Schools want a low-cost science kit from which each pupil builds a small four-wheeled toy car that runs on the charge of a capacitor. Pupils wire it, charge it from the teacher's hand-held charger, set it down and see it slow as the charge runs out. Then they take the circuit apart and wire it again. The circuit must stay in view, and bare hands must be enough. The car runs straight on a smooth indoor floor and carries nothing but itself.

The maker is a small toy moulder. Its tools only open and shut, with no moving side cores. It has no assembly staff, so the kit ships as a bag of loose parts.

| Item | Target or limit |
|---|---|
| Volume | 50,000 kits a year |
| Price to schools | 10 yuan |
| Finished car, to fit the class tray | 70 long, 65 wide, 50 mm high at most |
| Mass | 25 g at most |
| Charger | 2.7 V, two hand-held contacts; each needs 5 mm of bare conductor |
| Power while running | about 0.08 W |
| Run on one charge | 45 s or more, 0.8 m/s or more on average |
| Clearance under the car | 1 mm or more |
| Thumb on each wire connection | 25 N |
| Finger on the start and stop control | 5 N |
| Hand leaning on the wire connections for a moment | 110 N |
| Assembly | no tools, solder or liquid glue; no push above 50 N |
| Safety | ISO 8124, age 8 and over; no axle end exposed |

The designer's answer:

**What one charge can do**

1. **Store: 1 F at 2.7 V.** I take rolling drag as 6% of the weight. At the 25 g limit, on wheels of 10.25 mm radius, that is 0.245 N x 0.06 x 10.25 mm = 0.15 mN m at the axle. A small coreless motor should then draw about 30 mA, or 2.7 x 0.03 = 0.08 W. From 2.7 V down to 0.8 V the run lasts 1 F x 1.9 V / 0.03 A = 63 s. Half a farad gives 32 s and misses the target.

2. **Motor: coreless, 6 mm across and 14 long.** It is rated 12,000 rpm at 3 V, with 0.2 mN m at stall. A common iron-cored toy motor is about 15 mm thick and cannot hang under a deck 12 mm above the floor.

3. **One gear stage, 34 to 8 teeth.** Driving the axle directly, the motor would stall at 0.15 / 0.2 x 3 = 2.25 V, with most of the charge unused. Through 4.25 to 1 at 90%, it has to give 0.15 / (4.25 x 0.9) = 0.039 mN m. At 0.8 V it still has 0.053. At the mean 1.75 V it turns at about 4,600 rpm under this load, which is 1.2 m/s before losses inside the motor. I expect about 1 m/s.

**Fitting the drive above the floor**

4. **Motor across the car, with spur gears.** A motor along the car needs a crown gear, whose mesh depth changes as the axle floats endwise. A spur gear only slides along its pinion.

5. **The floor limits the gear.** At module 0.5 the 34-tooth gear is 17.8 mm across, so it clears the floor by 10.25 - 8.9 = 1.35 mm. Two more teeth add 1 mm of diameter and leave 0.85, below the limit.

6. **Acetal gear, nylon pinion.** Unlike plastics run dry with less wear. Three crush ribs in each bore grip the plain shafts, so neither needs a flat or glue.

**One plate instead of a frame**

7. **The plate is also bearings and motor mount.** Separate bearing blocks and a motor bracket would be more pieces to fasten, and would leave the gear distance to the pupil. One ABS moulding, 53 x 30 x 2 mm, fixes that distance at 10.5 mm.

8. **Six windows replace side cores.** Tool blades reach down through them and form the lower half of each bearing and the seats of two motor hooks. The 110 N hand presses 5 mm inside the drive axle. As a simple beam, the plate carries 15.3 N x 29 mm = 442 N mm at the motor windows. There the section modulus is 24.6 x 2² / 6 = 16.4 mm³, so the stress is 27 MPa. ABS yields at about 40, but the windows' sharp corners raise the stress locally.

9. **The motor snaps in sideways.** The hooks open toward the drive axle. Once that axle is in, the gear bars the way out.

**Wheels a child can push home**

10. **Axles: stock 2 x 50 mm hard-drawn steel.** A price of 10 yuan leaves no room for axles turned with shoulders or flats, so I take plain stock shafts and let the hubs set the positions. The drive axle takes 110 x 31 / 36 = 95 N of the leaning hand, or 47 N a wheel. The lever from tyre middle to plate edge is 8.7 mm, so the stress is 47 x 8.7 / 0.785 = 521 MPa. A mild steel rod would stay bent; hard-drawn wire this thin yields above about 1,000.

11. **The end float sets itself.** Each blind hub bottoms on the axle. The remaining length is 50 - 2 x 6.55 in the hubs - 2 x 3.2 of spacers - 30 of plate = 0.5 mm. However hard the pupil pushes, the wheels can't pinch the plate. The gear serves as the fourth spacer. The blind hubs also cover the steel ends.

12. **Soft tyres on hard hubs.** At stall the axle gives 0.67 mN m, or 0.065 N at the floor. The driven wheels carry about 0.12 N, so they need a friction coefficient of 0.54. Rubber gives that; a bare polypropylene wheel would tend to slip.

**A circuit that comes apart**

13. **Bought spring terminal block and latching switch.** Soldering is ruled out, and screw terminals need a driver. The switch stands over the free axle, so a press hardly bends the plate. Both are stuck on with double-sided foam tape.

14. **Capacitor upright on its own leads.** Between can and block, each lead has 8.8 mm of bare height for the charger. Lying on the deck, the can would cover the wiring.

15. **One loop, three wires.** Two 0.6 mm motor leads rise through an 8.5 x 4 mm slot, the black one to the block's plus pole and the white one to the switch. Wired so, the car runs with its capacitor behind. With the two swapped, the capacitor would stand 2.5 mm ahead of the tyres and meet a wall first. A 1.2 mm red wire closes the loop. At the switch, each bare end is wound twice through the eye of a lug.

**Making 50,000 kits**

- Plate: ABS, injection moulded, parted at its underside.
- Hubs (PP) and tyres (TPE): four cavities each, one car a shot.
- Collars: PP, six cavities, two cars a shot.
- Gear and pinion: three-plate tools whose pin gates tear off by themselves.
- Pads: die cut from foam tape.
- Bought: axles, motor with leads, block, switch, capacitor, red wire.

**Building it in class**

1. Stretch the tyres over the hubs. Press the pinion on the motor, and click the motor into the plate.
2. Push each axle into one wheel, then slide on the gear or a collar.
3. Pass both axles through the plate from the gear side. The pinion's pointed teeth lead the gear into mesh.
4. Add the last two collars and wheels, and check that both axles spin freely.
5. Stick on pads, block and switch, then connect the wires.
6. Press the keys, insert the capacitor's leads and charge.

For service, the wires release at the keys and unwind from the switch. To free the motor, pull off the drive wheel opposite the gear and draw the axle out on the gear side.

**Check against the brief**

| Target | Verdict |
|---|---|
| 50,000 a year | met: no moulding tool needs more than 50,000 shots, and pre-hardened steel lasts 100,000 or more |
| 10 yuan | not costed, so parts, moulding and packing must be priced before release; served by stock parts, no screws, no circuit board and tools without side cores |
| 70 x 65 x 50 mm | met: 59 x 56 x 43 |
| 25 g | met: about 22 g, estimated from the parts |
| 2.7 V, 5 mm bare | met: 2.7 V rating, 8.8 mm |
| 0.08 W | to be tested; about 0.27 W at stall |
| 45 s, 0.8 m/s | to be tested; 63 s and about 1 m/s expected |
| 1 mm clearance | met: 1.35 mm |
| 25 N on each connection | to be tested on the block; the plate sees less than under the hand |
| 5 N on the control | to be tested on the switch; the load passes straight to the free axle |
| 110 N | to be tested; the axle holds by the sum above, the plate only if the peak at its window corners, still to be worked out, stays below yield |
| No tools, solder or liquid glue | met, with the wires supplied cut and stripped |
| 50 N push | missed at the tight limits; about 40 N for a hub, 35 N for the gear at nominal size. The tightest bores allowed would take 40 x 0.095 / 0.05 = 76 N for a hub and 35 x 0.115 / 0.08 = 50.3 N for the gear, so both tolerances must be narrowed or the grips eased, and the pushes then tested |
| ISO 8124 | missed while a reversed charger can burst the capacitor; the rest is to be tested; axle ends are covered |
| Circuit in view | missed: the motor and the ends of its leads show only from below |
| Runs straight | not shown: bearing play lets each axle skew by 0.2 / 30, or 0.4°; measure the drift over a full run, and tighten the bearings if it curves |

**Weak spots, and what must change**


- There is no fuse, and nothing stops a charger held the wrong way round, which can make the capacitor leak or burst near a pupil's hands. The need for a safe toy is missed until this is cured. Before release the capacitor must be bought with a diode already fixed across its leads, which carries a reversed charger's full current past it and leaves 5 mm of each lead bare. To choose the diode I need the charger's greatest current from you. It sets the diode's size and heat, and the reverse voltage that is left on the capacitor.
- A key pressed at its outer end rocks the block on its pad, which stops 4 mm short of that end and must be lengthened.
- The motor and the ends of its leads lie under the plate, so pupils see that part of the circuit only from below. The circuit must stay in view, so this need is missed, and motor and block need a new layout before release, unless you accept that pupils turn the car over to see the motor. A clear plate alone won't do, because the block stands over two thirds of the motor. Still to be worked out is where block, slot and wires can go to uncover the motor, with the gear distance and the clearance above the floor kept. The model below has neither change yet: its capacitor lacks the diode, and its motor and block are still in the old layout.
- Wound joints at the switch can work loose. The wires should come with push-on clips for the lugs instead.
- The gears are open and pick up hair and grit. They need a guard, not yet drawn, that keeps the floor clearance.

design.py (build123d, millimetres) builds the pieces and their assembly, and ends with product, the parts list, where each made piece names the folder of its shop programs. Its other words: bodies: what moves as one, the first standing still; joins: how the copies of a body hold; joints: a tree, each at 0 in the pose drawn; holds_by: the pair that keeps a setting, or hand, or load; flexible: thin and springy; stops: copies that meet at the end of a range; couples: gears, screws, belts and cables; rolls: how it runs on the floor; cables: drawn only; order: each copy with the way it comes from, and how far; show: about six seconds of the product at work; along: threaded on before the wire is fixed; bends: pressed aside as the other moves; yearly: how many are made in a year; spec: the ratings, loads, sizes and flows of such a product; drives: what moves each axis; tolerances: datums, sizes and fits that matter, by piece.

FILE: design.py
"""Capacitor powered DIY toy car. x runs along the axles (gear at -x), y along the car (capacitor at -y)."""
from math import acos, asin, cos, degrees, hypot, pi, radians, sin, tan

from build123d import *


DRAFT = 1
SHUT_DRAFT = 3  # where steel shuts on steel
LEAD_IN = 0.3
ROOT_R = 0.4  # inside corners of the mouldings

# Axles: stock 2 x 50 model shafts, plain from end to end
WHEELBASE = 36
AXLE_Z = 10.25
AXLE_D, AXLE_L = 2, 50
BEARING_D = AXLE_D + 0.2  # in the lugs and the collars
END_FLOAT = 0.5  # it sets itself: the hubs bottom on the axle's ends, and collars and gear lie against their bosses
DRIVE_Y, FREE_Y = -WHEELBASE / 2, WHEELBASE / 2

# Chassis plate
PLATE_W, PLATE_L, PLATE_T, PLATE_R, PLATE_EDGE = 30, 53, 2, 5, 0.4
PLATE_Z = 12
DECK_Z = PLATE_Z + PLATE_T
AXLE_DROP = PLATE_Z - AXLE_Z
LUG_X, LUG_L, LUG_H, LUG_R = 12.2, 5.4, 4.8, 1.3
LUG_WINDOW = (2.3, 2.6)
SADDLE_W, SADDLE_L = 5.4, 4.4  # upper half of each bearing
WIRE_SLOT, WIRE_SLOT_Y = (8.5, 4), 2.5
DIMPLE_D, DIMPLE_H, DIMPLE_Y = 2, 0.15, -22.3

# Motor: coreless 614, across the car under the plate
MOTOR_D, MOTOR_L = 6, 14
SHAFT_D, SHAFT_OUT, SHAFT_IN = 0.8, 5, 13
MOTOR_X, MOTOR_Y, MOTOR_Z = -13, -7.55, PLATE_Z - MOTOR_D / 2  # middle of its front face
CAN_T, MAGNET_D, MAGNET_L, END_CAP_L, AIR_GAP, WINDING_T = 0.3, 4.2, 10, 2, 0.15, 0.3
MOTOR_TAG_D, MOTOR_TAG_L, MOTOR_TAG_PITCH = 0.8, 0.8, 3

# Snap cradle: two hooks pass under the can, each below a window of the plate. They open toward the gear, which then shuts the motor in
CRADLE_XS = (-9.8, -1.4)  # the second lies under the block
CRADLE_WINDOW = (2.7, 6.8)
HOOK_T, HOOK_TIP_T = 2.2, 1
BARB_Y, BARB_LEAD = 1.4, (0.5, 0.3)  # past the middle of the can; length and fall of the lead-in
BARB_PRELOAD = 0.15  # 2 N press the can against the plate and the hook's back; it clicks in at 25 MPa, and bears 10 N on the pinion
MOTOR_STOP, MOTOR_STOP_GAP = (1.2, 4, 1.2), 0.15  # a rib at each end of the can
MOTOR_STOP_LEAD = (0.7, 1.5)  # across and along the rib, on the side that the motor comes from

# Spur stage, 34 : 8
MODULE, PRESSURE_ANGLE, DEDENDUM, TOOTH_THINNING = 0.5, 20, 1.35, 0.08  # 0.12 of backlash, 0.05 to 0.28 at the limits of moulding and play
GEAR_TEETH, GEAR_SHIFT, GEAR_D, GEAR_W = 34, -0.15, 17.8, 1.5
COLLAR_D, COLLAR_L = 5.5, 3.2  # collars and gear are of one length, and fill the room between plate and hub
GEAR_BOSS_D, GEAR_BOSS_IN = 5.4, 0.5
# The gear grips by three crush ribs: a thumb's 35 N slides it, it holds 35 mN m, and its boss bears 15 MPa of hoop stress
GEAR_BORE, RIBS, RIB_TIP_D, RIB_W = AXLE_D + 0.1, 3, AXLE_D - 0.08, 0.2
PINION_TEETH, PINION_SHIFT, PINION_D, PINION_W = 8, 0.3, 5.2, 3.4
PINION_NOSE_L, PINION_NOSE_D, PINION_NOSE_THINNING = 0.6, 4.4, 0.5  # the teeth end in points, which lead the gear into mesh
PINION_BORE, PINION_DEPTH = SHAFT_D - 0.01, 2.8  # blind: the shaft bottoms with the teeth 0.85 clear of the front rib
PINION_RIB_D = SHAFT_D - 0.08  # flat crush ribs in the bore grip the plain shaft
PINION_X = MOTOR_X - SHAFT_OUT + PINION_DEPTH
RATIO = GEAR_TEETH / PINION_TEETH
THRUST_X = (PLATE_W + END_FLOAT) / 2

# Wheels: z = 0 is the face toward the plate
WHEEL_X = 19.8
HUB_D, HUB_W, HUB_WALL = 15, 7.8, 0.8
FACE_D, FACE_STEP, FACE_DISH, FACE_DEPTH = 14, 6.4, 0.7, 3
BEAD_Z, BEAD_W, BEAD_H = 3.2, 2.4, 0.4  # keeps the tyre on
HUB_BOSS_D, HUB_BOSS_OUT = 5, WHEEL_X - THRUST_X - COLLAR_L
HUB_LAND_D, HUB_LAND_H = 3.6, 0.5  # the boss ends in a land, which leaves room round it for the gear's gate marks
# The blind bore guides the axle, and grips only its last 2 mm, under the middle of the tyre: a thumb's 40 N pushes the wheel home
HUB_BORE, HUB_GRIP_D, HUB_GRIP_L, HUB_BORE_END = AXLE_D + 0.05, AXLE_D - 0.05, 2, AXLE_L / 2 - WHEEL_X
SPOKE_PAIRS = 5
WIDE_WINDOW = (3, 0.6, 36)  # radius and round of the inner end, degrees at the rim
NARROW_WINDOW = (3.7, 0.45, 21)
NUT_D, NUT_H, NUT_CIRCLE = 1.1, 0.5, 1.85
FACE_FLOOR_D, HUB_CAP_D, HUB_CAP_H, SPOKE_EDGE = 4, 2.2, 0.25, 0.15
TYRE_R, TYRE_W = AXLE_Z, 8
TYRE_STRETCH = 0.25  # the seat as moulded is this much smaller than the rim
TREAD_Z, TREAD_HALF, CROWN, SIDEWALL_R = 3.9, 2.9, 0.2, (9.3, 8.4)
GROOVE_W, GROOVE_H, GROOVE_PITCH = 0.3, 0.2, 2.1
SIPES, SIPE_L, SIPE_W, SIPE_H, SIPE_ANGLE = 24, 1.3, 1, 0.35, 45
NOTCHES, NOTCH_W, NOTCH_H, NOTCH_FROM = 36, 0.8, 0.7, 2.45

# Foam tape
PAD_W, PAD_L, PAD_T, PAD_R = 20, 11, 1.5, 0.5
BLOCK_PAD, SWITCH_PAD = (1, -12), (0, 19)  # the block's pad leaves most of the first cradle window open
MOUNT_Z = DECK_Z + PAD_T

# CH-2 spring terminal block: z = 0 is its foot
BLOCK_Y = -13
POLE_W, POLE_L, POLE_H, POLE_PITCH, POLE_WALL = 6.7, 21, 8.3, 10.2, 0.8
WEB_L = 4.4
PORT, PORT_TOP = 3, 6.2
KEY_L, KEY_W, KEY_R, KEY_EDGE = 17.2, 6.8, 3.1, 0.35
KEY_TOP, KEY_UNDER = (11.1, 13.1), (10.1, 11.2)  # heights in the middle and at the ends
KEY_TRAVEL = KEY_UNDER[0] - POLE_H  # down to the roof of the pole
LEG_W, LEG_L, LEG_Y, LEG_T, STEM_L = 4.4, 3.6, 6.1, 0.7, 5
KEY_RIBS, KEY_RIB_R, KEY_RIB_H = (3.2, 4.6, 6), 0.8, 0.1
STRIP_T, STRIP_W, STRIP_R, STRIP_BEND_Y, STRIP_TIP_Y = 0.15, 4.8, 1.5, 8, 4.8
STRIP_BITE, JAW_BITE, STRIP_LIP = 0.3, 0.1, 1  # preload of the lower and the upper jaw on the wire, and the flat of the lower one
FORK_LIFT = 0.15  # a key that is let go ends this far above the wire's underside, so the spring bears on the wire

# KAN-28 push switch: z = 0 is its foot
SWITCH_Y = FREE_Y
SWITCH_W, SWITCH_L, SWITCH_H, SWITCH_R, SEAM_Z = 18, 12, 6.2, 1, 2.8
FLUTE_X, FLUTE_W, FLUTE_H = 4.9, 1.4, 0.8
BEZEL_D, BEZEL_H = 9, 1
BUTTON_D, BUTTON_TOP, BUTTON_CROWN, BUTTON_TRAVEL = 5.5, 9.2, 0.4, 1.5
BUTTON_FLANGE_D, BUTTON_FLANGE_T, BUTTON_Z = 6.6, 1, 4.2
TAG_X, TAG_W, TAG_T, TAG_TOP, TAG_R, TAG_ROOT = 10.8, 4.4, 0.3, 8.3, 0.8, 5
EYE_W, EYE_L, EYE_Z = 2.4, 3.8, 5.6

# Radial supercapacitor 8 x 12, leads 0.5 at a pitch of 3.5: z = 0 is its sealed end
CAP_Y, CAP_Z = -26.6, 30.4
CAP_D, CAP_L, SLEEVE_T, SLEEVE_MOUTH = 8, 12.4, 0.15, 6.2
WAIST_Z, WAIST_H, WAIST_W = 2.5, 0.35, 2.2
BUNG_H = 1.4
LEAD_D, LEAD_PITCH, LEAD_R, LEAD_KNEE_X = 0.5, 3.5, 1, 4.6
LEAD_Z = MOUNT_Z + PORT_TOP - LEAD_D / 2

LOW = (Align.CENTER, Align.CENTER, Align.MIN)
HIGH = (Align.CENTER, Align.CENTER, Align.MAX)


def lean(height, angle=DRAFT):
    return height * tan(radians(angle))


def polar(r, angle):
    return r * cos(radians(angle)), r * sin(radians(angle))


def blade(profile, width):
    """A y-z profile, as wide as its window in the deck and tapering downward, so that the mould needs no slides."""
    depth = PLATE_T + MOTOR_D + HOOK_T
    with BuildPart() as part:
        extrude(Plane.YZ * profile, amount=width, both=True)
        with BuildSketch(Plane.XZ.shift_origin((0, 0, PLATE_T))):
            Trapezoid(width, depth, 90 - SHUT_DRAFT, rotation=180, align=(Align.CENTER, Align.MIN))
        extrude(amount=PLATE_L, both=True, mode=Mode.INTERSECT)
    return part.part


def lug_strap():
    root, foot = LUG_L / 2, LUG_L / 2 - lean(LUG_H)
    with BuildSketch() as profile:
        with BuildLine():
            FilletPolyline((root + 1, 0), (root, 0), (foot, -LUG_H), (0, -LUG_H), radius=(ROOT_R, LUG_R))
            Polyline((0, -LUG_H), (0, ROOT_R), (root + 1, ROOT_R), (root + 1, 0))
        make_face()
        mirror(about=Plane.YZ)
    return blade(profile.sketch, LUG_WINDOW[0])


def lug_window():
    """The window over a lug, which ends in the lower half of the bearing."""
    top, r = LUG_WINDOW[1] / 2, BEARING_D / 2
    with BuildSketch() as profile:
        with BuildLine():
            Polyline((-r, -AXLE_DROP), (-top, PLATE_T), (top, PLATE_T), (r, -AXLE_DROP))
            ThreePointArc((r, -AXLE_DROP), (0, -AXLE_DROP - r), (-r, -AXLE_DROP))
        make_face()
    return blade(profile.sketch, LUG_WINDOW[0])


def hook_seat():
    """The inside of a hook: its back, its bottom, the barb and the end of the lead-in."""
    r = MOTOR_D / 2
    barb = Vector(-BARB_Y, BARB_PRELOAD - r - r * cos(asin(BARB_Y / r)))
    return Vector(r, -r), Vector(0, -MOTOR_D), barb, barb - BARB_LEAD


def cradle_hook():
    """A hook as it leaves the core, before the blade through its window hollows it; it is thickest where it bends most."""
    back, _, barb, tip = hook_seat()
    shoulder, root, toe = back + (HOOK_T, 0), back.X + HOOK_T + lean(back.X), tip + (lean(HOOK_TIP_T, SHUT_DRAFT), -HOOK_TIP_T)
    with BuildSketch() as profile:
        with BuildLine():
            outside = FilletPolyline((root + 1, 0), (root, 0), shoulder, radius=ROOT_R)
            TangentArc(shoulder, toe, tangent=outside % 1)
            Polyline(toe, tip, barb, (0, ROOT_R), (root + 1, ROOT_R), (root + 1, 0))
        make_face()
    return blade(profile.sketch, CRADLE_WINDOW[0])


def cradle_window():
    """The window over a hook, which ends in its seat for the motor."""
    back, bottom, barb, tip = hook_seat()
    top = CRADLE_WINDOW[1] / 2
    with BuildSketch() as profile:
        with BuildLine():
            Polyline(barb, tip, (-MOTOR_D / 2, 0), (-top, PLATE_T), (top, PLATE_T), back)
            RadiusArc(back, bottom, MOTOR_D / 2)
            TangentArc(bottom, barb, tangent=(-1, 0))
        make_face()
    return blade(profile.sketch, CRADLE_WINDOW[0])


def motor_stops():
    """The ribs at the can's two ends, about its middle, flared toward the gear."""
    (width, length, _), (across, along) = MOTOR_STOP, MOTOR_STOP_LEAD
    x, y = MOTOR_L / 2 + MOTOR_STOP_GAP, length / 2
    with BuildSketch() as stops:
        Polygon((x, y), (x, along - y), (x + across, -y), (x + width, -y), (x + width, y), align=None)
        mirror(about=Plane.YZ)
    return stops.sketch


LUGS = [(x, y) for x in (-LUG_X, LUG_X) for y in (DRIVE_Y, FREE_Y)]
CRADLES = [(x, MOTOR_Y) for x in CRADLE_XS]


def make_chassis_plate():
    strap, strap_window, hook, hook_window, stops = lug_strap(), lug_window(), cradle_hook(), cradle_window(), motor_stops()
    with BuildPart() as plate:
        with BuildSketch():
            RectangleRounded(PLATE_W, PLATE_L, PLATE_R)
        extrude(amount=PLATE_T, taper=DRAFT)
        fillet(plate.edges().group_by(Axis.Z)[-1], PLATE_EDGE)
        # bearing saddles, whose ends take the thrust of collars and gear
        with BuildSketch():
            with GridLocations(PLATE_W - SADDLE_W, WHEELBASE, 2, 2):
                Rectangle(SADDLE_W, SADDLE_L)
        extrude(amount=-AXLE_DROP, taper=DRAFT)
        with Locations(*LUGS):
            add(strap)
        with BuildSketch(Plane.YZ):
            with Locations((DRIVE_Y, -AXLE_DROP), (FREE_Y, -AXLE_DROP)):
                Circle(BEARING_D / 2)
        extrude(amount=PLATE_W, both=True, mode=Mode.SUBTRACT)
        with Locations(*LUGS):
            add(strap_window, mode=Mode.SUBTRACT)
        # motor cradle and end stops
        with Locations(*CRADLES):
            add(hook)
            add(hook_window, mode=Mode.SUBTRACT)
        with BuildSketch():
            with Locations((MOTOR_X + MOTOR_L / 2, MOTOR_Y)):
                add(stops)
        extrude(amount=-MOTOR_STOP[2], taper=DRAFT)
        # way for the motor's leads
        with BuildSketch(Plane.XY.offset(PLATE_T)):
            with Locations((0, WIRE_SLOT_Y)):
                SlotOverall(*WIRE_SLOT)
        extrude(amount=-PLATE_T, taper=DRAFT, mode=Mode.SUBTRACT)
        with Locations((0, DIMPLE_Y, PLATE_T)):
            Hole(DIMPLE_D / 2, DIMPLE_H)
    return plate.part


def make_axle():
    with BuildPart() as axle:
        Cylinder(AXLE_D / 2, AXLE_L)
        chamfer(axle.edges().filter_by(GeomType.CIRCLE), LEAD_IN)
    return axle.part


def make_collar():
    with BuildPart() as collar:
        Cylinder(COLLAR_D / 2, COLLAR_L, align=LOW)
        Hole(BEARING_D / 2)
        chamfer(collar.edges().filter_by(GeomType.CIRCLE).group_by(SortBy.RADIUS)[0], LEAD_IN)
        fillet(collar.edges().filter_by(GeomType.CIRCLE).group_by(SortBy.RADIUS)[-1], 0.2)
    return collar.part


def gear_bore():
    with BuildSketch() as bore:
        Circle(GEAR_BORE / 2)
        with PolarLocations(RIB_TIP_D / 2, RIBS):
            Polygon((-RIB_W / 2, 0), (RIB_W, -1.5 * RIB_W), (RIB_W, 1.5 * RIB_W), align=None, mode=Mode.SUBTRACT)
        Circle(RIB_TIP_D / 2)
    return bore.sketch


def lead_in(bore_d):
    """The chamfer at the mouth of a ribbed bore, which runs on over the ribs."""
    with BuildPart() as mouth:
        Cone(bore_d / 2 + LEAD_IN, bore_d / 2 - LEAD_IN, 2 * LEAD_IN, align=LOW)
    return mouth.part


def spur_outline(teeth, shift, tip_d, thinning=TOOTH_THINNING):
    """Involute teeth with round roots; the first tooth points along x."""
    pitch_r, alpha = MODULE * teeth / 2, radians(PRESSURE_ANGLE)
    base_r, root_r = pitch_r * cos(alpha), pitch_r - (DEDENDUM - shift) * MODULE
    thickness = MODULE * (pi / 2 + 2 * shift * tan(alpha)) - thinning

    def half_angle(r):
        roll = acos(min(base_r / r, 1))
        return degrees(thickness / (2 * pitch_r) + tan(alpha) - alpha - tan(roll) + roll)

    start_r, step = max(base_r, root_r + 0.3 * MODULE), 360 / teeth
    radii = [start_r + (tip_d / 2 - start_r) * (k / 5) ** 1.5 for k in range(6)]
    with BuildSketch() as outline:
        with BuildLine():
            for mid in (k * step for k in range(teeth)):
                rising = [polar(r, mid - half_angle(r)) for r in radii]
                falling = [polar(r, mid + half_angle(r)) for r in reversed(radii)]
                Spline(*rising)
                ThreePointArc(rising[-1], polar(tip_d / 2, mid), falling[0])
                Spline(*falling)
                ThreePointArc(falling[-1], polar(root_r, mid + step / 2), polar(start_r, mid + step - half_angle(start_r)))
        make_face()
    return outline.sketch


def make_axle_gear():
    outline, bore, mouth = spur_outline(GEAR_TEETH, GEAR_SHIFT, GEAR_D), gear_bore(), lead_in(GEAR_BORE)
    with BuildPart() as gear:
        extrude(Pos(0, 0, GEAR_BOSS_IN) * outline, amount=GEAR_W, dir=(0, 0, 1))
        Cylinder(GEAR_BOSS_D / 2, COLLAR_L, align=LOW)
        fillet(gear.edges().filter_by(GeomType.CIRCLE).filter_by(lambda e: e.is_closed).sort_by(Axis.Z)[1:3], ROOT_R)
        extrude(bore, amount=COLLAR_L, dir=(0, 0, 1), mode=Mode.SUBTRACT)
        with Locations(Pos(0, 0, 0), Pos(0, 0, COLLAR_L) * Rot(180, 0, 0)):
            add(mouth, mode=Mode.SUBTRACT)
    return gear.part


def pinion_bore():
    with BuildSketch() as bore:
        Circle(PINION_BORE / 2)
        RegularPolygon(PINION_RIB_D / 2, RIBS, major_radius=False, mode=Mode.INTERSECT)
    return bore.sketch


def make_pinion():
    outline, nose = spur_outline(PINION_TEETH, PINION_SHIFT, PINION_D), spur_outline(PINION_TEETH, PINION_SHIFT, PINION_NOSE_D, PINION_NOSE_THINNING)
    bore, mouth, full_w = pinion_bore(), lead_in(PINION_BORE), PINION_W - PINION_NOSE_L
    with BuildPart() as pinion:
        extrude(outline, amount=full_w, dir=(0, 0, 1))
        loft([Pos(0, 0, full_w) * outline, Pos(0, 0, PINION_W) * nose], ruled=True)
        extrude(bore, amount=PINION_DEPTH, mode=Mode.SUBTRACT)
        add(mouth, mode=Mode.SUBTRACT)
    return pinion.part


def rim_profile(less=0):
    """The outside of the hub, from its inner face to its outer one: the tyre's seat."""
    r, face_r = HUB_D / 2 - less, FACE_D / 2 - less
    return [(r - lean(BEAD_Z), 0), (r, BEAD_Z - BEAD_W / 2), (r + BEAD_H, BEAD_Z - BEAD_W / 4), (r + BEAD_H + lean(BEAD_W / 4), BEAD_Z),
            (r + BEAD_H, BEAD_Z + BEAD_W / 4), (r, BEAD_Z + BEAD_W / 2), (r - lean(FACE_STEP - BEAD_Z), FACE_STEP),
            (face_r, FACE_STEP), (face_r - lean(HUB_W - FACE_STEP), HUB_W)]


def spoke_window(inner_r, round_r, span):
    """An opening between two spokes, along x, drafted toward the inside of the wheel."""
    rim_r = FACE_D / 2 - HUB_WALL
    corner = polar(rim_r, span / 2)
    flank = degrees(asin(corner[1] / hypot(corner[0] - inner_r, corner[1])) - asin(round_r / hypot(corner[0] - inner_r, corner[1])))
    touch = (inner_r - round_r * sin(radians(flank)), round_r * cos(radians(flank)))
    with BuildPart() as window:
        with BuildSketch(Plane.XY.offset(HUB_W)):
            with BuildLine():
                ThreePointArc(touch, (inner_r - round_r, 0), (touch[0], -touch[1]))
                Line((touch[0], -touch[1]), (corner[0], -corner[1]))
                ThreePointArc((corner[0], -corner[1]), (rim_r, 0), corner)
                Line(corner, touch)
            make_face()
            fillet(vertices().group_by(Axis.X)[-1], 0.4)
        extrude(amount=FACE_DEPTH + ROOT_R, dir=(0, 0, -1), taper=DRAFT)
    return window.part


def make_wheel_hub():
    wide, narrow = spoke_window(*WIDE_WINDOW), spoke_window(*NARROW_WINDOW)
    back, floor, grip_z, boss_z = HUB_W - FACE_DEPTH, HUB_W - FACE_DISH, HUB_BORE_END - HUB_GRIP_L, HUB_LAND_H - HUB_BOSS_OUT
    rim_r, cup_r, boss_r, bore_r, grip_r = FACE_D / 2 - HUB_WALL, HUB_D / 2 - HUB_WALL, HUB_BOSS_D / 2, HUB_BORE / 2, HUB_GRIP_D / 2
    with BuildPart() as hub:
        with BuildSketch(Plane.XZ):
            with BuildLine():
                Polyline((0, floor + HUB_CAP_H), (0, HUB_BORE_END), (grip_r, HUB_BORE_END), (grip_r, grip_z), (bore_r, grip_z - LEAD_IN),
                         (bore_r, LEAD_IN - HUB_BOSS_OUT), (bore_r + LEAD_IN, -HUB_BOSS_OUT), (HUB_LAND_D / 2, -HUB_BOSS_OUT), (HUB_LAND_D / 2, boss_z), (boss_r, boss_z),
                         (boss_r + lean(back - boss_z), back), (cup_r - lean(back), back), (cup_r, 0), *rim_profile(), (rim_r + 0.2, HUB_W))
                dish = TangentArc((rim_r + 0.2, HUB_W), (FACE_FLOOR_D / 2, floor), tangent=(-1, 0))
                # a low cap in the middle of the face
                cap = TangentArc((0, floor + HUB_CAP_H), (HUB_CAP_D / 2, floor), tangent=(1, 0))
                Line(dish @ 1, cap @ 1)
            make_face()
            fillet(vertices().sort_by_distance((cup_r, back))[0], ROOT_R / 2)
            fillet(vertices().sort_by_distance((boss_r, back))[0], ROOT_R)
        revolve(axis=Axis.Z)
        # wide and narrow windows in turn, with round edges toward the outside
        for window, start in ((wide, 0), (narrow, 180 / SPOKE_PAIRS)):
            with PolarLocations(0, SPOKE_PAIRS, start_angle=start):
                add(window, mode=Mode.SUBTRACT)
            fillet(hub.edges(Select.NEW).filter_by_position(Axis.Z, floor - SPOKE_EDGE, HUB_W), SPOKE_EDGE)
        # mock wheel nuts
        with Locations((0, 0, floor)):
            with PolarLocations(NUT_CIRCLE, SPOKE_PAIRS, start_angle=180 / SPOKE_PAIRS):
                Hole(NUT_D / 2, NUT_H)
    return hub.part


def tread_sipe():
    run = lean(SIPE_L / 2, SIPE_ANGLE)
    with BuildPart() as sipe:
        with BuildSketch(Plane.YZ):
            Polygon((run - SIPE_W / 2, -SIPE_L / 2), (run + SIPE_W / 2, -SIPE_L / 2), (SIPE_W / 2 - run, SIPE_L / 2), (-SIPE_W / 2 - run, SIPE_L / 2), align=None)
        extrude(amount=2 * SIPE_H)
    return sipe.part


def make_tyre():
    seat, sipe = rim_profile(TYRE_STRETCH), tread_sipe()
    shoulder_r, (inner_r, outer_r) = TYRE_R - CROWN, SIDEWALL_R
    with BuildPart() as tyre:
        with BuildSketch(Plane.XZ):
            with BuildLine():
                Polyline((inner_r, 0), *seat)
                crown = ThreePointArc((shoulder_r, TREAD_Z - TREAD_HALF), (TYRE_R, TREAD_Z), (shoulder_r, TREAD_Z + TREAD_HALF))
                TangentArc(crown @ 0, (inner_r, 0), tangent=-(crown % 0))
                Spline(crown @ 1, (outer_r, TYRE_W), tangents=[crown % 1, (-1, 0)])
                TangentArc((outer_r, TYRE_W), seat[-1], tangent=(-1, 0))
            make_face()
            # three grooves all round
            with Locations((TYRE_R, TREAD_Z)):
                Rectangle(2 * GROOVE_H, GROOVE_W, mode=Mode.SUBTRACT)
                with Locations((-CROWN / 2, -GROOVE_PITCH), (-CROWN / 2, GROOVE_PITCH)):
                    Rectangle(GROOVE_H * 1.2, GROOVE_W, mode=Mode.SUBTRACT)
        revolve(axis=Axis.Z)
        # two rows of slanted sipes
        with Locations((0, 0, TREAD_Z - GROOVE_PITCH / 2), (0, 0, TREAD_Z + GROOVE_PITCH / 2)):
            with PolarLocations(TYRE_R - SIPE_H, SIPES):
                add(sipe, mode=Mode.SUBTRACT)
        # a row of notches in each shoulder, open to the side
        with Locations((0, 0, TREAD_Z - NOTCH_FROM - 1), (0, 0, TREAD_Z + NOTCH_FROM + 1)):
            with PolarLocations(TYRE_R, NOTCHES):
                Box(2 * NOTCH_H, NOTCH_W, 2, mode=Mode.SUBTRACT)
    return tyre.part


def make_foam_pad():
    with BuildPart() as pad:
        with BuildSketch():
            RectangleRounded(PAD_W, PAD_L, PAD_R)
        extrude(amount=PAD_T)
    return pad.part


def make_motor_case():
    with BuildPart() as case:
        Cylinder(MOTOR_D / 2, MOTOR_L, align=HIGH)
        fillet(case.edges().filter_by(GeomType.CIRCLE), 0.3)
        Hole(SHAFT_D / 2 + 0.02, SHAFT_IN + 0.1)
        # the room of the winding, between the can and the magnet
        with BuildSketch(Plane.XZ):
            Polygon((MAGNET_D / 2, -1), (MOTOR_D / 2 - CAN_T, -1), (MOTOR_D / 2 - CAN_T, END_CAP_L - MOTOR_L), (0, END_CAP_L - MOTOR_L), (0, -MAGNET_L), (MAGNET_D / 2, -MAGNET_L), align=None)
        revolve(axis=Axis.Z, mode=Mode.SUBTRACT)
        with Locations((0, 0, -MOTOR_L)):
            with GridLocations(MOTOR_TAG_PITCH, 0, 2, 1):
                Cylinder(MOTOR_TAG_D / 2, MOTOR_TAG_L, align=HIGH)
    return case.part


def make_motor_rotor():
    bore, disc = MAGNET_D / 2 + AIR_GAP, -MAGNET_L - AIR_GAP
    with BuildPart() as rotor:
        with Locations((0, 0, SHAFT_OUT)):
            Cylinder(SHAFT_D / 2, SHAFT_OUT + SHAFT_IN, align=HIGH)
        chamfer(rotor.edges().sort_by(Axis.Z)[-1], 0.1)
        # cup winding on its commutator disc
        with BuildSketch(Plane.XZ):
            Polygon((bore, -1.5), (bore + WINDING_T, -1.5), (bore + WINDING_T, disc - 1), (0, disc - 1), (0, disc), (bore, disc), align=None)
        revolve(axis=Axis.Z)
    return rotor.part


def make_terminal_block_housing():
    room_w, roof_z = POLE_W - 2 * POLE_WALL, POLE_H - POLE_WALL
    poles = [(-POLE_PITCH / 2, 0), (POLE_PITCH / 2, 0)]
    with BuildPart() as housing:
        with Locations(*poles):
            Box(POLE_W, POLE_L, POLE_H, align=LOW)
        edges = housing.edges()
        fillet(edges.filter_by(Axis.Y).group_by(Axis.Z)[-1] + edges.group_by(Axis.Y)[0].filter_by_position(Axis.Z, POLE_WALL, POLE_H), 0.3)
        Box(POLE_PITCH - POLE_W + POLE_WALL, WEB_L, POLE_H, align=LOW)
        with Locations(*poles):
            # the spring's room is open at the inner end, where the roof stops short
            with Locations((0, POLE_WALL, POLE_WALL)):
                Box(room_w, POLE_L, roof_z - POLE_WALL, align=LOW, mode=Mode.SUBTRACT)
            with Locations((0, POLE_L / 2, roof_z - 0.3)):
                Box(POLE_W, 2 * POLE_WALL, POLE_H, align=LOW, mode=Mode.SUBTRACT)
            with Locations((0, -POLE_L / 2, PORT_TOP)):
                Box(PORT, 4 * POLE_WALL, PORT, align=HIGH, mode=Mode.SUBTRACT)
            # slots for the key's stem and forks
            with Locations((0, 0, roof_z)):
                with GridLocations(0, 2 * LEG_Y, 1, 2):
                    Box(LEG_W + 0.2, LEG_L + 0.2, POLE_WALL, align=LOW, mode=Mode.SUBTRACT)
                Box(LEG_W + 0.2, STEM_L + 0.2, POLE_WALL, align=LOW, mode=Mode.SUBTRACT)
    return housing.part


def strip_line():
    """Middle of the block's spring: foot of the bend, its end, and the tip that bites the wire."""
    centre = Vector(STRIP_BEND_Y, POLE_WALL + STRIP_T / 2 + STRIP_R)
    tip = Vector(STRIP_TIP_Y, PORT_TOP - LEAD_D + STRIP_BITE - STRIP_T / 2)
    reach = tip - centre
    angle = degrees(acos(reach.X / reach.length) - acos(STRIP_R / reach.length))
    return centre - (0, STRIP_R), centre + polar(STRIP_R, angle), tip


def make_terminal_spring():
    foot, bend_end, tip = strip_line()
    strap_x, jaw_z = (STRIP_W - STRIP_T) / 2, PORT_TOP + STRIP_T / 2 - JAW_BITE
    with BuildPart() as spring:
        with BuildSketch(Plane.YZ):
            with BuildLine():
                Line((0, foot.Y), foot)
                TangentArc(foot, bend_end, tangent=(1, 0))
                FilletPolyline(bend_end, tip, tip - (STRIP_LIP, 0), radius=STRIP_R / 2)
                mirror(about=Plane.YZ)
            trace(line_width=STRIP_T)
        extrude(amount=STRIP_W / 2, both=True)
        # a strap folded up from the foot carries the upper jaw
        with BuildSketch(Plane.XZ):
            with BuildLine():
                FilletPolyline((0, foot.Y), (strap_x, foot.Y), (strap_x, jaw_z), (0, jaw_z), radius=2 * STRIP_T)
            trace(line_width=STRIP_T)
        extrude(amount=STEM_L / 2, both=True)
        with Locations((0, 0, jaw_z)):
            Box(LEG_W - 2 * LEG_T - 0.4, 2 * LEG_Y, STRIP_T)
    return spring.part


def make_terminal_key():
    fork_z, leg_top, end = PORT_TOP - LEAD_D + FORK_LIFT, KEY_UNDER[1], KEY_L / 2 + 0.1
    stem_z = PORT_TOP + STRIP_T - JAW_BITE + KEY_TRAVEL
    with BuildPart() as key:
        # thumb saddle, with round edges and three low grip ribs toward each end
        with BuildSketch(Plane.YZ):
            with BuildLine():
                top = ThreePointArc((-end, KEY_TOP[1]), (0, KEY_TOP[0]), (end, KEY_TOP[1]))
                under = ThreePointArc((-end, KEY_UNDER[1]), (0, KEY_UNDER[0]), (end, KEY_UNDER[1]))
                Line(top @ 0, under @ 0)
                Line(top @ 1, under @ 1)
            make_face()
        extrude(amount=KEY_W, both=True)
        with BuildSketch():
            RectangleRounded(KEY_W, KEY_L, KEY_R)
        extrude(amount=2 * KEY_TOP[1], mode=Mode.INTERSECT)
        fillet(key.faces().sort_by_distance((0, 0, KEY_TOP[1]))[0].edges(), KEY_EDGE)
        for at in (0.5 + side * y / KEY_L for y in KEY_RIBS for side in (-1, 1)):
            centre = top @ at + (top % at).rotate(Axis.Z, -90) * (KEY_RIB_R - KEY_RIB_H)
            with BuildSketch(Plane.YZ):
                with Locations(centre):
                    Circle(KEY_RIB_R)
                    Rectangle(2 * KEY_RIB_R, KEY_RIB_R, align=(Align.CENTER, Align.MAX), mode=Mode.SUBTRACT)
            extrude(amount=KEY_W / 2 - 2 * KEY_EDGE, both=True)
        with Locations((0, 0, stem_z)):
            Box(LEG_W, STEM_L, KEY_UNDER[0] + 0.5 - stem_z, align=LOW)
        with Locations((0, 0, leg_top)):
            with GridLocations(0, 2 * LEG_Y, 1, 2):
                Box(LEG_W - LEG_T, LEG_L - 0.6, leg_top - POLE_H, align=HIGH)
            # forks that straddle the wire and push the spring down
            with GridLocations(LEG_W - LEG_T, 2 * LEG_Y, 2, 2):
                Box(LEG_T, LEG_L, leg_top - fork_z, align=HIGH)
        # barbs under the roof
        with Locations((0, 0, POLE_H - POLE_WALL)):
            with GridLocations(LEG_W, 2 * LEG_Y, 2, 2):
                Box(0.6, LEG_L, 0.5, align=HIGH)
    return key.part


def switch_outline():
    with BuildSketch() as outline:
        RectangleRounded(SWITCH_W, SWITCH_L, SWITCH_R)
        with GridLocations(2 * FLUTE_X, SWITCH_L, 2, 2):
            RectangleRounded(FLUTE_W, 2 * FLUTE_H, 0.3, mode=Mode.SUBTRACT)
    return outline.sketch


def make_switch_base():
    outline = switch_outline()
    with BuildPart() as base:
        extrude(outline, amount=SEAM_Z)
        chamfer(base.edges().group_by(Axis.Z)[-1], 0.12)
        with Locations((0, 0, SEAM_Z)):
            Hole(BUTTON_FLANGE_D / 2 + 0.1, SEAM_Z - BUTTON_Z + BUTTON_TRAVEL)
        # staking posts in the flutes
        with GridLocations(2 * FLUTE_X, SWITCH_L - 2 * FLUTE_H, 2, 2):
            Cylinder(0.4, SEAM_Z, align=LOW)
    return base.part


def make_switch_cover():
    outline = switch_outline()
    with BuildPart() as cover:
        extrude(Pos(0, 0, SEAM_Z) * outline, amount=SWITCH_H - SEAM_Z)
        fillet(cover.edges().group_by(Axis.Z)[-1], 0.2)
        with Locations((0, 0, SWITCH_H)):
            Cylinder(BEZEL_D / 2, BEZEL_H, align=LOW)
        fillet(cover.edges().group_by(Axis.Z)[-1], 0.35)
        Hole(BUTTON_D / 2 + 0.1)
        with Locations((0, 0, BUTTON_Z + BUTTON_FLANGE_T)):
            Cylinder(BUTTON_FLANGE_D / 2 + 0.1, SWITCH_H, align=HIGH, mode=Mode.SUBTRACT)
        with Locations((0, 0, SEAM_Z)):
            with GridLocations(SWITCH_W, 0, 2, 1):
                Box(SWITCH_W - 2 * TAG_ROOT, TAG_W, TAG_T, align=LOW, mode=Mode.SUBTRACT)
    return cover.part


def make_switch_button():
    r, flange_r, flange_top = BUTTON_D / 2, BUTTON_FLANGE_D / 2, BUTTON_Z + BUTTON_FLANGE_T
    with BuildPart() as button:
        with BuildSketch(Plane.XZ):
            with BuildLine():
                crown = TangentArc((0, BUTTON_TOP), (r, BUTTON_TOP - BUTTON_CROWN), tangent=(1, 0))
                Polyline(crown @ 1, (r, flange_top), (flange_r, flange_top), (flange_r, BUTTON_Z), (0, BUTTON_Z), crown @ 0)
            make_face()
            fillet(vertices().sort_by_distance(crown @ 1)[0], 0.35)
        revolve(axis=Axis.Z)
    return button.part


def make_switch_lug():
    with BuildPart() as lug:
        with BuildSketch(Plane.XZ):
            with BuildLine():
                FilletPolyline((TAG_ROOT, SEAM_Z + TAG_T / 2), (TAG_X, SEAM_Z + TAG_T / 2), (TAG_X, TAG_TOP), radius=TAG_R)
            trace(line_width=TAG_T)
        extrude(amount=TAG_W / 2, both=True)
        with BuildSketch(Plane.YZ.offset(TAG_X)):
            with Locations((0, EYE_Z)):
                SlotOverall(EYE_L, EYE_W, rotation=90)
        extrude(amount=TAG_T, both=True, mode=Mode.SUBTRACT)
    return lug.part


def can_section(grow):
    """Half section of the capacitor's can, with the waist that is rolled in over the bung."""
    r = CAP_D / 2 + grow
    with BuildSketch(Plane.XZ) as section:
        with BuildLine():
            Polyline((r, WAIST_Z - WAIST_W / 2), (r, -grow), (0, -grow), (0, CAP_L + grow), (r, CAP_L + grow), (r, WAIST_Z + WAIST_W / 2))
            Spline((r, WAIST_Z + WAIST_W / 2), (r - WAIST_H, WAIST_Z), (r, WAIST_Z - WAIST_W / 2), tangents=[(0, -1), (0, -1)])
        make_face()
        corners = section.vertices().group_by(Axis.X)[-1].sort_by(Axis.Y)
        fillet([corners[0], corners[-1]], 0.6 + grow)
    return section.sketch


def make_capacitor_can():
    section = can_section(0)
    with BuildPart() as can:
        revolve(section, Axis.Z)
        Cylinder(SLEEVE_MOUTH / 2, BUNG_H, align=LOW, mode=Mode.SUBTRACT)
        # vent scores
        with Locations((0, 0, CAP_L)):
            with PolarLocations(SLEEVE_MOUTH / 4, 3, start_angle=90):
                Box(SLEEVE_MOUTH / 2, 0.2, 0.3, mode=Mode.SUBTRACT)
    return can.part


def make_capacitor_sleeve():
    outside, inside = can_section(SLEEVE_T), can_section(0)
    with BuildPart() as sleeve:
        revolve(outside, Axis.Z)
        revolve(inside, Axis.Z, mode=Mode.SUBTRACT)
        Hole(SLEEVE_MOUTH / 2)
    return sleeve.part


def make_capacitor_bung():
    with BuildPart() as bung:
        Cylinder(SLEEVE_MOUTH / 2, BUNG_H, align=LOW)
        with GridLocations(LEAD_PITCH, 0, 2, 1):
            Cylinder(LEAD_D / 2, BUNG_H / 2, align=LOW, mode=Mode.SUBTRACT)
    return bung.part


def capacitor_lead(side):
    """A lead, spread to the pitch of the poles and bent into the outer port."""
    x, knee_x, z = side * LEAD_PITCH / 2, side * LEAD_KNEE_X, LEAD_Z - CAP_Z
    tip_y = BLOCK_Y - STRIP_TIP_Y + 2 * STRIP_LIP - CAP_Y
    with BuildPart() as lead:
        with BuildLine() as path:
            FilletPolyline((x, 0, BUNG_H / 2), (x, 0, -0.8), (knee_x, -1.2, z), (knee_x, tip_y, z), radius=LEAD_R)
        with BuildSketch(Plane((x, 0, BUNG_H / 2))):
            Circle(LEAD_D / 2)
        sweep(path=path.wire())
    return lead.part


def make_capacitor_plus_lead():
    return capacitor_lead(-1)


def make_capacitor_minus_lead():
    return capacitor_lead(1)


def on_shaft(x, y, z, side, turn=0):
    """A piece's z along the axle toward that side, its x turned up from +y."""
    return Location(Plane((x, y, z), x_dir=(0, *polar(1, turn)), z_dir=(side, 0, 0)))


def wire(d, finish, points):
    """A wire on the chassis through these points, heading at each from the one before to the one after."""
    ways = [(Vector(points[min(k + 1, len(points) - 1)]) - Vector(points[max(k - 1, 0)])).normalized() for k in range(len(points))]
    return {"d": d, "finish": finish, "through": [["chassis", list(p), list(way)] for p, way in zip(points, ways)]}


def hook(side, start):
    """A wire's bare end, from where its insulation stops: over the top of a switch lug, and twice through its eye."""
    bar = TAG_TOP - EYE_Z - EYE_L / 2
    turns = [polar(1, 90 + k * 45) for k in range(14)]
    return [start] + [(side * (TAG_X + (TAG_T / 2 + CORE_D) * out), SWITCH_Y + (k - 6) * CORE_D / 8, LUG_TOP - bar / 2 + (bar / 2 + CORE_D) * up)
                      for k, (out, up) in enumerate(turns)]

MESH_ANGLE = degrees(asin((MOTOR_Z - AXLE_Z) / hypot(MOTOR_Y - DRIVE_Y, MOTOR_Z - AXLE_Z)))
WHEELS = [(-1, DRIVE_Y, 65), (1, DRIVE_Y, 50), (-1, FREE_Y, 45), (1, FREE_Y, 10)]  # side, axle, turn of the spokes
COLLARS = [(1, DRIVE_Y), (-1, FREE_Y), (1, FREE_Y)]
POLE_XS = (-POLE_PITCH / 2, POLE_PITCH / 2)

if __name__ == "__main__":
    axle, hub, tyre, collar, pad = make_axle(), make_wheel_hub(), make_tyre(), make_collar(), make_foam_pad()
    key, spring, lug = make_terminal_key(), make_terminal_spring(), make_switch_lug()
    at_motor, at_switch, at_cap = on_shaft(MOTOR_X, MOTOR_Y, MOTOR_Z, -1), Pos(0, SWITCH_Y, MOUNT_Z), Pos(0, CAP_Y, CAP_Z)
    assembly = Compound(children=[
        Pos(0, 0, PLATE_Z) * make_chassis_plate(),  # Chassis plate-1
        *[on_shaft(0, y, AXLE_Z, 1) * axle for y in (DRIVE_Y, FREE_Y)],  # Axle
        *[on_shaft(side * WHEEL_X, y, AXLE_Z, side, turn) * hub for side, y, turn in WHEELS],  # Wheel hub
        *[on_shaft(side * WHEEL_X, y, AXLE_Z, side, turn) * tyre for side, y, turn in WHEELS],  # Tyre
        *[on_shaft(side * THRUST_X, y, AXLE_Z, side) * collar for side, y in COLLARS],  # Collar
        on_shaft(-THRUST_X, DRIVE_Y, AXLE_Z, -1, MESH_ANGLE) * make_axle_gear(),  # Axle gear-1
        on_shaft(PINION_X, MOTOR_Y, MOTOR_Z, -1, MESH_ANGLE + 180 / PINION_TEETH) * make_pinion(),  # Pinion-1
        at_motor * make_motor_case(),  # Motor case-1
        at_motor * make_motor_rotor(),  # Motor rotor-1
        *[Pos(x, y, DECK_Z) * pad for x, y in (BLOCK_PAD, SWITCH_PAD)],  # Foam pad
        Pos(0, BLOCK_Y, MOUNT_Z) * make_terminal_block_housing(),  # Terminal block housing-1
        *[Pos(x, BLOCK_Y, MOUNT_Z) * Rot(0, 0, turn) * spring for x, turn in zip(POLE_XS, (0, 180))],  # Terminal spring
        *[Pos(x, BLOCK_Y, MOUNT_Z) * key for x in POLE_XS],  # Terminal key
        at_switch * make_switch_base(),  # Switch base-1
        at_switch * make_switch_cover(),  # Switch cover-1
        at_switch * make_switch_button(),  # Switch button-1
        *[at_switch * Rot(0, 0, turn) * lug for turn in (180, 0)],  # Switch lug
        at_cap * make_capacitor_can(),  # Capacitor can-1
        at_cap * make_capacitor_sleeve(),  # Capacitor sleeve-1
        at_cap * make_capacitor_bung(),  # Capacitor bung-1
        at_cap * make_capacitor_plus_lead(),  # Capacitor plus lead-1
        at_cap * make_capacitor_minus_lead(),  # Capacitor minus lead-1
    ])

MOTOR = "coreless DC motor 614, 3 V 0.07 W, 12000 rpm, stall 0.2 mN m at 0.11 A, with two leads"
BLOCK = "CH-2 spring terminal block, 2 poles, 250 V 10 A"
SWITCH = "KAN-28 latching push switch, 250 V 1.5 A"
CAPACITOR = "supercapacitor 1 F 2.7 V, radial 8 x 12"

# Wires, bent to three diameters or more where they are insulated
MOTOR_LEAD_D, RED_WIRE_D, CORE_D = 0.6, 1.2, 0.3
STRIPPED_Y = BLOCK_Y + LEG_Y + 0.7  # the insulation stops short of the block's jaws
BARE_END_Y = BLOCK_Y + STRIP_TIP_Y - 2 * STRIP_LIP
TAG_END_X = MOTOR_X + MOTOR_L + MOTOR_TAG_L
PLUS_TAG_Y, MINUS_TAG_Y = MOTOR_Y - MOTOR_TAG_PITCH / 2, MOTOR_Y + MOTOR_TAG_PITCH / 2
LUG_TOP = MOUNT_Z + TAG_TOP
# black to the plus pole and white to the switch: the motor then drives the car toward +y, with the capacitor behind
BLACK_WAY = [(POLE_XS[0], STRIPPED_Y, LEAD_Z), (POLE_XS[0], -3, 21.1), (-5.1, 3, 19.7), (-5, 8, 18.2), (-4.2, 10.6, 17.3), (-2.2, 11.5, 16.9), (-0.2, 10.3, 16.3),
             (0.4, 7.6, 15.8), (-0.3, 4, 14.4), (-0.2, 2, 11.6), (2, 0, 9.8), (5, -0.9, 9.2), (6.6, -3.2, MOTOR_Z), (5.8, -5.3, MOTOR_Z), (3.8, MINUS_TAG_Y, MOTOR_Z),
             (TAG_END_X, MINUS_TAG_Y, MOTOR_Z)]
WHITE_WAY = [(-11, 17.4, 24.8), (-11.2, 16, 24.2), (-11.3, 15.1, 23), (-11.4, 14.8, 21.4), (-11.4, 14.7, 19.4), (-11, 14.2, 17.2), (-9.6, 12.3, 15.5), (-7, 11.6, 14.9), (-3, 11.8, 14.8),
             (0, 11, 14.7), (1.4, 8.4, 14.7), (1, 4.6, 14.5), (1.2, 2.7, 12.4), (3.4, 1.4, 9.8), (7, -0.6, 8.8), (8.6, -4.4, 8.8), (7.4, -7.8, MOTOR_Z), (4.6, PLUS_TAG_Y, MOTOR_Z),
             (TAG_END_X, PLUS_TAG_Y, MOTOR_Z)]
RED_WAY = [(POLE_XS[1], STRIPPED_Y, LEAD_Z), (4.7, -2.5, 21.2), (3.4, 2, 19.6), (3.4, 6.2, 17.2), (5.6, 9.6, 15.6), (8.8, 11.4, 15.5), (11.3, 13.8, 17.2), (11.9, 15.9, 20.2),
           (11.6, 17.4, LUG_TOP - 0.2)]
KEYS = [(1, "plus key"), (2, "minus key")]
WHEEL_SETS = [(f"Tyre-{n}", f"Wheel hub-{n}", side) for n, (side, _, _) in enumerate(WHEELS, 1)]

product = {
    "name": "Capacitor powered DIY toy car",
    "yearly": 50000,
    "pieces": {
        "Chassis plate": {"folder": "chassis_plate", "material": "ABS", "finish": "#5fcb2e plastic"},
        "Wheel hub": {"folder": "wheel_hub", "material": "PP", "finish": "white plastic"},
        "Tyre": {"folder": "tyre", "material": "TPE", "finish": "black rubber"},
        "Collar": {"folder": "collar", "material": "PP", "finish": "#e8891c plastic"},
        "Axle gear": {"folder": "axle_gear", "material": "acetal (POM)", "finish": "white plastic"},
        "Pinion": {"folder": "pinion", "material": "PA6", "finish": "white plastic"},
        "Foam pad": {"folder": "foam_pad", "material": "foam", "finish": "black foam"},
        "Axle": {"bought": "model shaft 2 x 50, hard-drawn steel wire, chamfered and nickel plated", "material": "spring steel", "finish": "nickel", "grams": 1.2},
        "Motor case": {"bought": MOTOR, "material": "steel", "finish": "nickel", "grams": 1.5},
        "Motor rotor": {"bought": MOTOR, "material": "stainless steel", "finish": "stainless steel", "grams": 0.35},
        "Terminal block housing": {"bought": BLOCK, "material": "PA6", "finish": "white plastic", "grams": 1.3},
        "Terminal spring": {"bought": BLOCK, "material": "stainless spring steel 301", "finish": "stainless steel", "grams": 0.3, "flexible": True},
        "Terminal key": {"bought": BLOCK, "material": "PA6", "finish": "white plastic", "grams": 0.35},
        "Switch base": {"bought": SWITCH, "material": "PA6", "finish": "black plastic", "grams": 0.6},
        "Switch cover": {"bought": SWITCH, "material": "PA6", "finish": "black plastic", "grams": 0.6},
        "Switch button": {"bought": SWITCH, "material": "PA6", "finish": "black plastic", "grams": 0.15},
        "Switch lug": {"bought": SWITCH, "material": "brass C260", "finish": "tin", "grams": 0.1},
        "Capacitor can": {"bought": CAPACITOR, "material": "aluminium", "finish": "aluminium", "grams": 0.9},
        "Capacitor sleeve": {"bought": CAPACITOR, "material": "PET", "finish": "black plastic", "grams": 0.06},
        "Capacitor bung": {"bought": CAPACITOR, "material": "rubber EPDM", "finish": "black rubber", "grams": 0.06},
        "Capacitor plus lead": {"bought": CAPACITOR, "material": "copper", "finish": "tin", "grams": 0.04},
        "Capacitor minus lead": {"bought": CAPACITOR, "material": "copper", "finish": "tin", "grams": 0.04},
    },
    "bodies": {
        "chassis": ["Chassis plate-1"],
        "drive wheels": ["Axle-1", "Axle gear-1", "Collar-1", "Wheel hub-1", "Wheel hub-2", "Tyre-1", "Tyre-2"],
        "free wheels": ["Axle-2", "Collar-2", "Collar-3", "Wheel hub-3", "Wheel hub-4", "Tyre-3", "Tyre-4"],
        "rotor": ["Motor rotor-1", "Pinion-1"],
        "button": ["Switch button-1"],
        "plus key": ["Terminal key-1"],
        "minus key": ["Terminal key-2"],
    },
    "joins": [
        *[[tyre, hub, "press"] for tyre, hub, _ in WHEEL_SETS],  # stretched over the rim's bead
        *[[copy, "Axle-1", "press"] for copy in ("Axle gear-1", "Wheel hub-1", "Wheel hub-2")],
        *[[copy, "Axle-2", "press"] for copy in ("Wheel hub-3", "Wheel hub-4")],  # the collars are spacers, shut in between hub and plate
        ["Pinion-1", "Motor rotor-1", "press"],
        ["Motor case-1", "Chassis plate-1", "snap"],
        # the pads are double-sided tape and hold by their own adhesive
        ["Foam pad-1", "Chassis plate-1", "glue"],
        ["Foam pad-2", "Chassis plate-1", "glue"],
        ["Terminal block housing-1", "Foam pad-1", "glue"],
        ["Switch base-1", "Foam pad-2", "glue"],
        ["Capacitor plus lead-1", "Terminal spring-1", "clamp"],
        ["Capacitor minus lead-1", "Terminal spring-2", "clamp"],
    ],
    "joints": [
        {"name": "drive axle", "type": "hinge", "on": "chassis", "moves": "drive wheels", "at": [0, DRIVE_Y, AXLE_Z], "axis": [-1, 0, 0]},
        {"name": "free axle", "type": "hinge", "on": "chassis", "moves": "free wheels", "at": [0, FREE_Y, AXLE_Z], "axis": [-1, 0, 0]},
        {"name": "motor", "type": "hinge", "on": "chassis", "moves": "rotor", "at": [MOTOR_X, MOTOR_Y, MOTOR_Z], "axis": [-1, 0, 0]},
        {"name": "switch", "type": "slide", "on": "chassis", "moves": "button", "at": [0, SWITCH_Y, MOUNT_Z + SWITCH_H], "axis": [0, 0, -1],
         "range": [0, BUTTON_TRAVEL], "holds_by": ["Switch button-1", "Switch cover-1"]},
        *[{"name": name, "type": "slide", "on": "chassis", "moves": name, "at": [x, BLOCK_Y, MOUNT_Z + POLE_H], "axis": [0, 0, -1],
           "range": [0, KEY_TRAVEL], "holds_by": [f"Terminal key-{n}", f"Terminal spring-{n}"]} for (n, name), x in zip(KEYS, POLE_XS)],
    ],
    "stops": [
        {"joint": "switch", "at": 0, "between": ["Switch button-1", "Switch cover-1"]},
        {"joint": "switch", "at": BUTTON_TRAVEL, "between": ["Switch button-1", "Switch base-1"]},
        *[{"joint": name, "at": at, "between": [f"Terminal key-{n}", "Terminal block housing-1"]} for n, name in KEYS for at in (0, KEY_TRAVEL)],
    ],
    "bends": [["Terminal spring-1", "Terminal key-1"], ["Terminal spring-2", "Terminal key-2"]],
    # the pinion drives the gear; the motor is listed as the follower of its axis
    "couples": [{"follows": "motor", "drive": "drive axle", "ratio": -RATIO, "between": ["Pinion-1", "Axle gear-1"]}],
    # At 2.7 V the motor gives 0.087 mN m at 5800 rpm and 0.175 at stall, through 4.25 : 1 at 90%.
    # Against 0.15 mN m of rolling drag one charge lasts a minute, at 1.9 m/s at first and 1 m/s on average.
    "drives": [{"joint": "drive axle", "by": ["Motor case-1", "Motor rotor-1"], "rated": 0.00033, "peak": 0.00067, "speed": 8200}],
    "rolls": {"along": [0, 1, 0], "wheels": [["drive axle", "Tyre-1", "Tyre-2"], ["free axle", "Tyre-3", "Tyre-4"]], "driven_by": "drive axle"},
    # One rail: the capacitor, 2.7 V falling to 0.8 V, 0.03 A running and 0.1 A at stall. It stores 3.6 J and has no fuse.
    # It is charged across its bare leads, with the switch open, from an outside source of 2.7 V at most.
    # One loop: plus lead, terminal spring, black lead, motor, white lead, switch, red wire, terminal spring, minus lead.
    # The switch drives the motor directly and is its only stop; there is no board, brake, encoder or sensor.
    "cables": [
        wire(MOTOR_LEAD_D, "white plastic", WHITE_WAY),
        wire(MOTOR_LEAD_D, "black plastic", BLACK_WAY),
        wire(RED_WIRE_D, "#b3201c plastic", RED_WAY),
        wire(CORE_D, "tin", hook(-1, WHITE_WAY[0])),
        wire(CORE_D, "tin", hook(1, RED_WAY[-1])),
        # the stripped ends in the block, doubled back and twisted to the thickness of the capacitor's leads
        *[wire(LEAD_D, "tin", [(x, STRIPPED_Y, LEAD_Z), (x, BARE_END_Y, LEAD_Z)]) for x in POLE_XS],
    ],
    "order": [
        {"put": ["Chassis plate-1"]},
        {"group": "motor", "steps": [{"put": ["Motor case-1", "Motor rotor-1"]}, {"put": ["Pinion-1"], "from": [-1, 0, 0], "travel": 8}]},
        # the motor is laid on the plate between lug and hooks, and pushed back until it clicks
        {"put": ["@motor"], "path": [[0, -4.5, 0], [0, -0.7, -3], [0, 0, -8]]},
        *[{"group": f"wheel {hub[-1]}", "steps": [{"put": [hub]}, {"put": [tyre], "from": [side, 0, 0], "travel": 12}]} for tyre, hub, side in WHEEL_SETS],
        # off the car, each axle is pushed to the bottom of its first hub, and gear or collar along it against that hub's boss
        *[{"group": name, "steps": [{"put": [f"@wheel {n}"]}, {"put": [axle], "from": [1, 0, 0], "travel": 10}, {"put": [spacer], "from": [1, 0, 0], "travel": AXLE_L}]}
          for name, n, axle, spacer in (("geared axle", 1, "Axle-1", "Axle gear-1"), ("plain axle", 3, "Axle-2", "Collar-2"))],
        # the axles slide through their lugs without force, and the pinion's points turn it into mesh
        {"put": ["@geared axle"], "from": [-1, 0, 0], "travel": AXLE_L},
        {"put": ["@plain axle"], "from": [-1, 0, 0], "travel": AXLE_L},
        {"put": ["Collar-1", "Collar-3"], "from": [1, 0, 0], "travel": 14},
        *[{"put": [f"@wheel {n}"], "from": [1, 0, 0], "travel": 12} for n in (2, 4)],
        {"put": ["Foam pad-1", "Foam pad-2"], "from": [0, 0, 1], "travel": 10},
        {"put": ["Terminal block housing-1", "Terminal spring-1", "Terminal spring-2", "Terminal key-1", "Terminal key-2"], "from": [0, 0, 1], "travel": 15},
        {"put": ["Switch base-1", "Switch cover-1", "Switch button-1", "Switch lug-1", "Switch lug-2"], "from": [0, 0, 1], "travel": 15},
        # here the wires are hooked to the lugs and put in the block; they and the capacitor go in with the keys held down
        {"put": ["Capacitor can-1", "Capacitor sleeve-1", "Capacitor bung-1", "Capacitor plus lead-1", "Capacitor minus lead-1"], "from": [0, -1, 0], "travel": 15},
    ],
    "show": [
        {"move": {"plus key": KEY_TRAVEL, "minus key": KEY_TRAVEL}, "seconds": 0.5},
        {"move": {"plus key": 0, "minus key": 0}, "seconds": 0.4},
        {"move": {"switch": BUTTON_TRAVEL}, "seconds": 0.4},
        {"move": {"switch": 0}, "seconds": 0.3},
        {"move": {"drive axle": 540}, "seconds": 3},
        {"move": {"drive axle": 630, "switch": BUTTON_TRAVEL}, "seconds": 0.7},
        {"move": {"drive axle": 660, "switch": 0}, "seconds": 0.7},
    ],
    # the core pins of the press seats are cut steel-safe and tuned on the first shots
    "tolerances": {
        "Wheel hub": {"features": [{"at": [HUB_GRIP_D / 2, 0, HUB_BORE_END - HUB_GRIP_L / 2], "size": [-0.045, 0.02]}]},
        "Axle gear": {"features": [{"at": [RIB_TIP_D / 2, 0, COLLAR_L / 2], "size": [-0.035, 0.035]}]},
        # one pin forms the bore and its ribs, so the band holds for both
        "Pinion": {"features": [{"at": [PINION_BORE / 2, 0, PINION_DEPTH / 2], "size": [-0.03, 0.03]}]},
    },
    "spec": {
        "grams": 22, "volts": 2.7, "watts": 0.08,
        "loads": [*[{"joint": name, "newtons": 25} for _, name in KEYS], {"joint": "switch", "newtons": 5},
                  {"on": "Terminal block housing-1", "newtons": 110, "way": [0, 0, -1], "at": [0, BLOCK_Y, MOUNT_Z + POLE_H]}],
    },
}
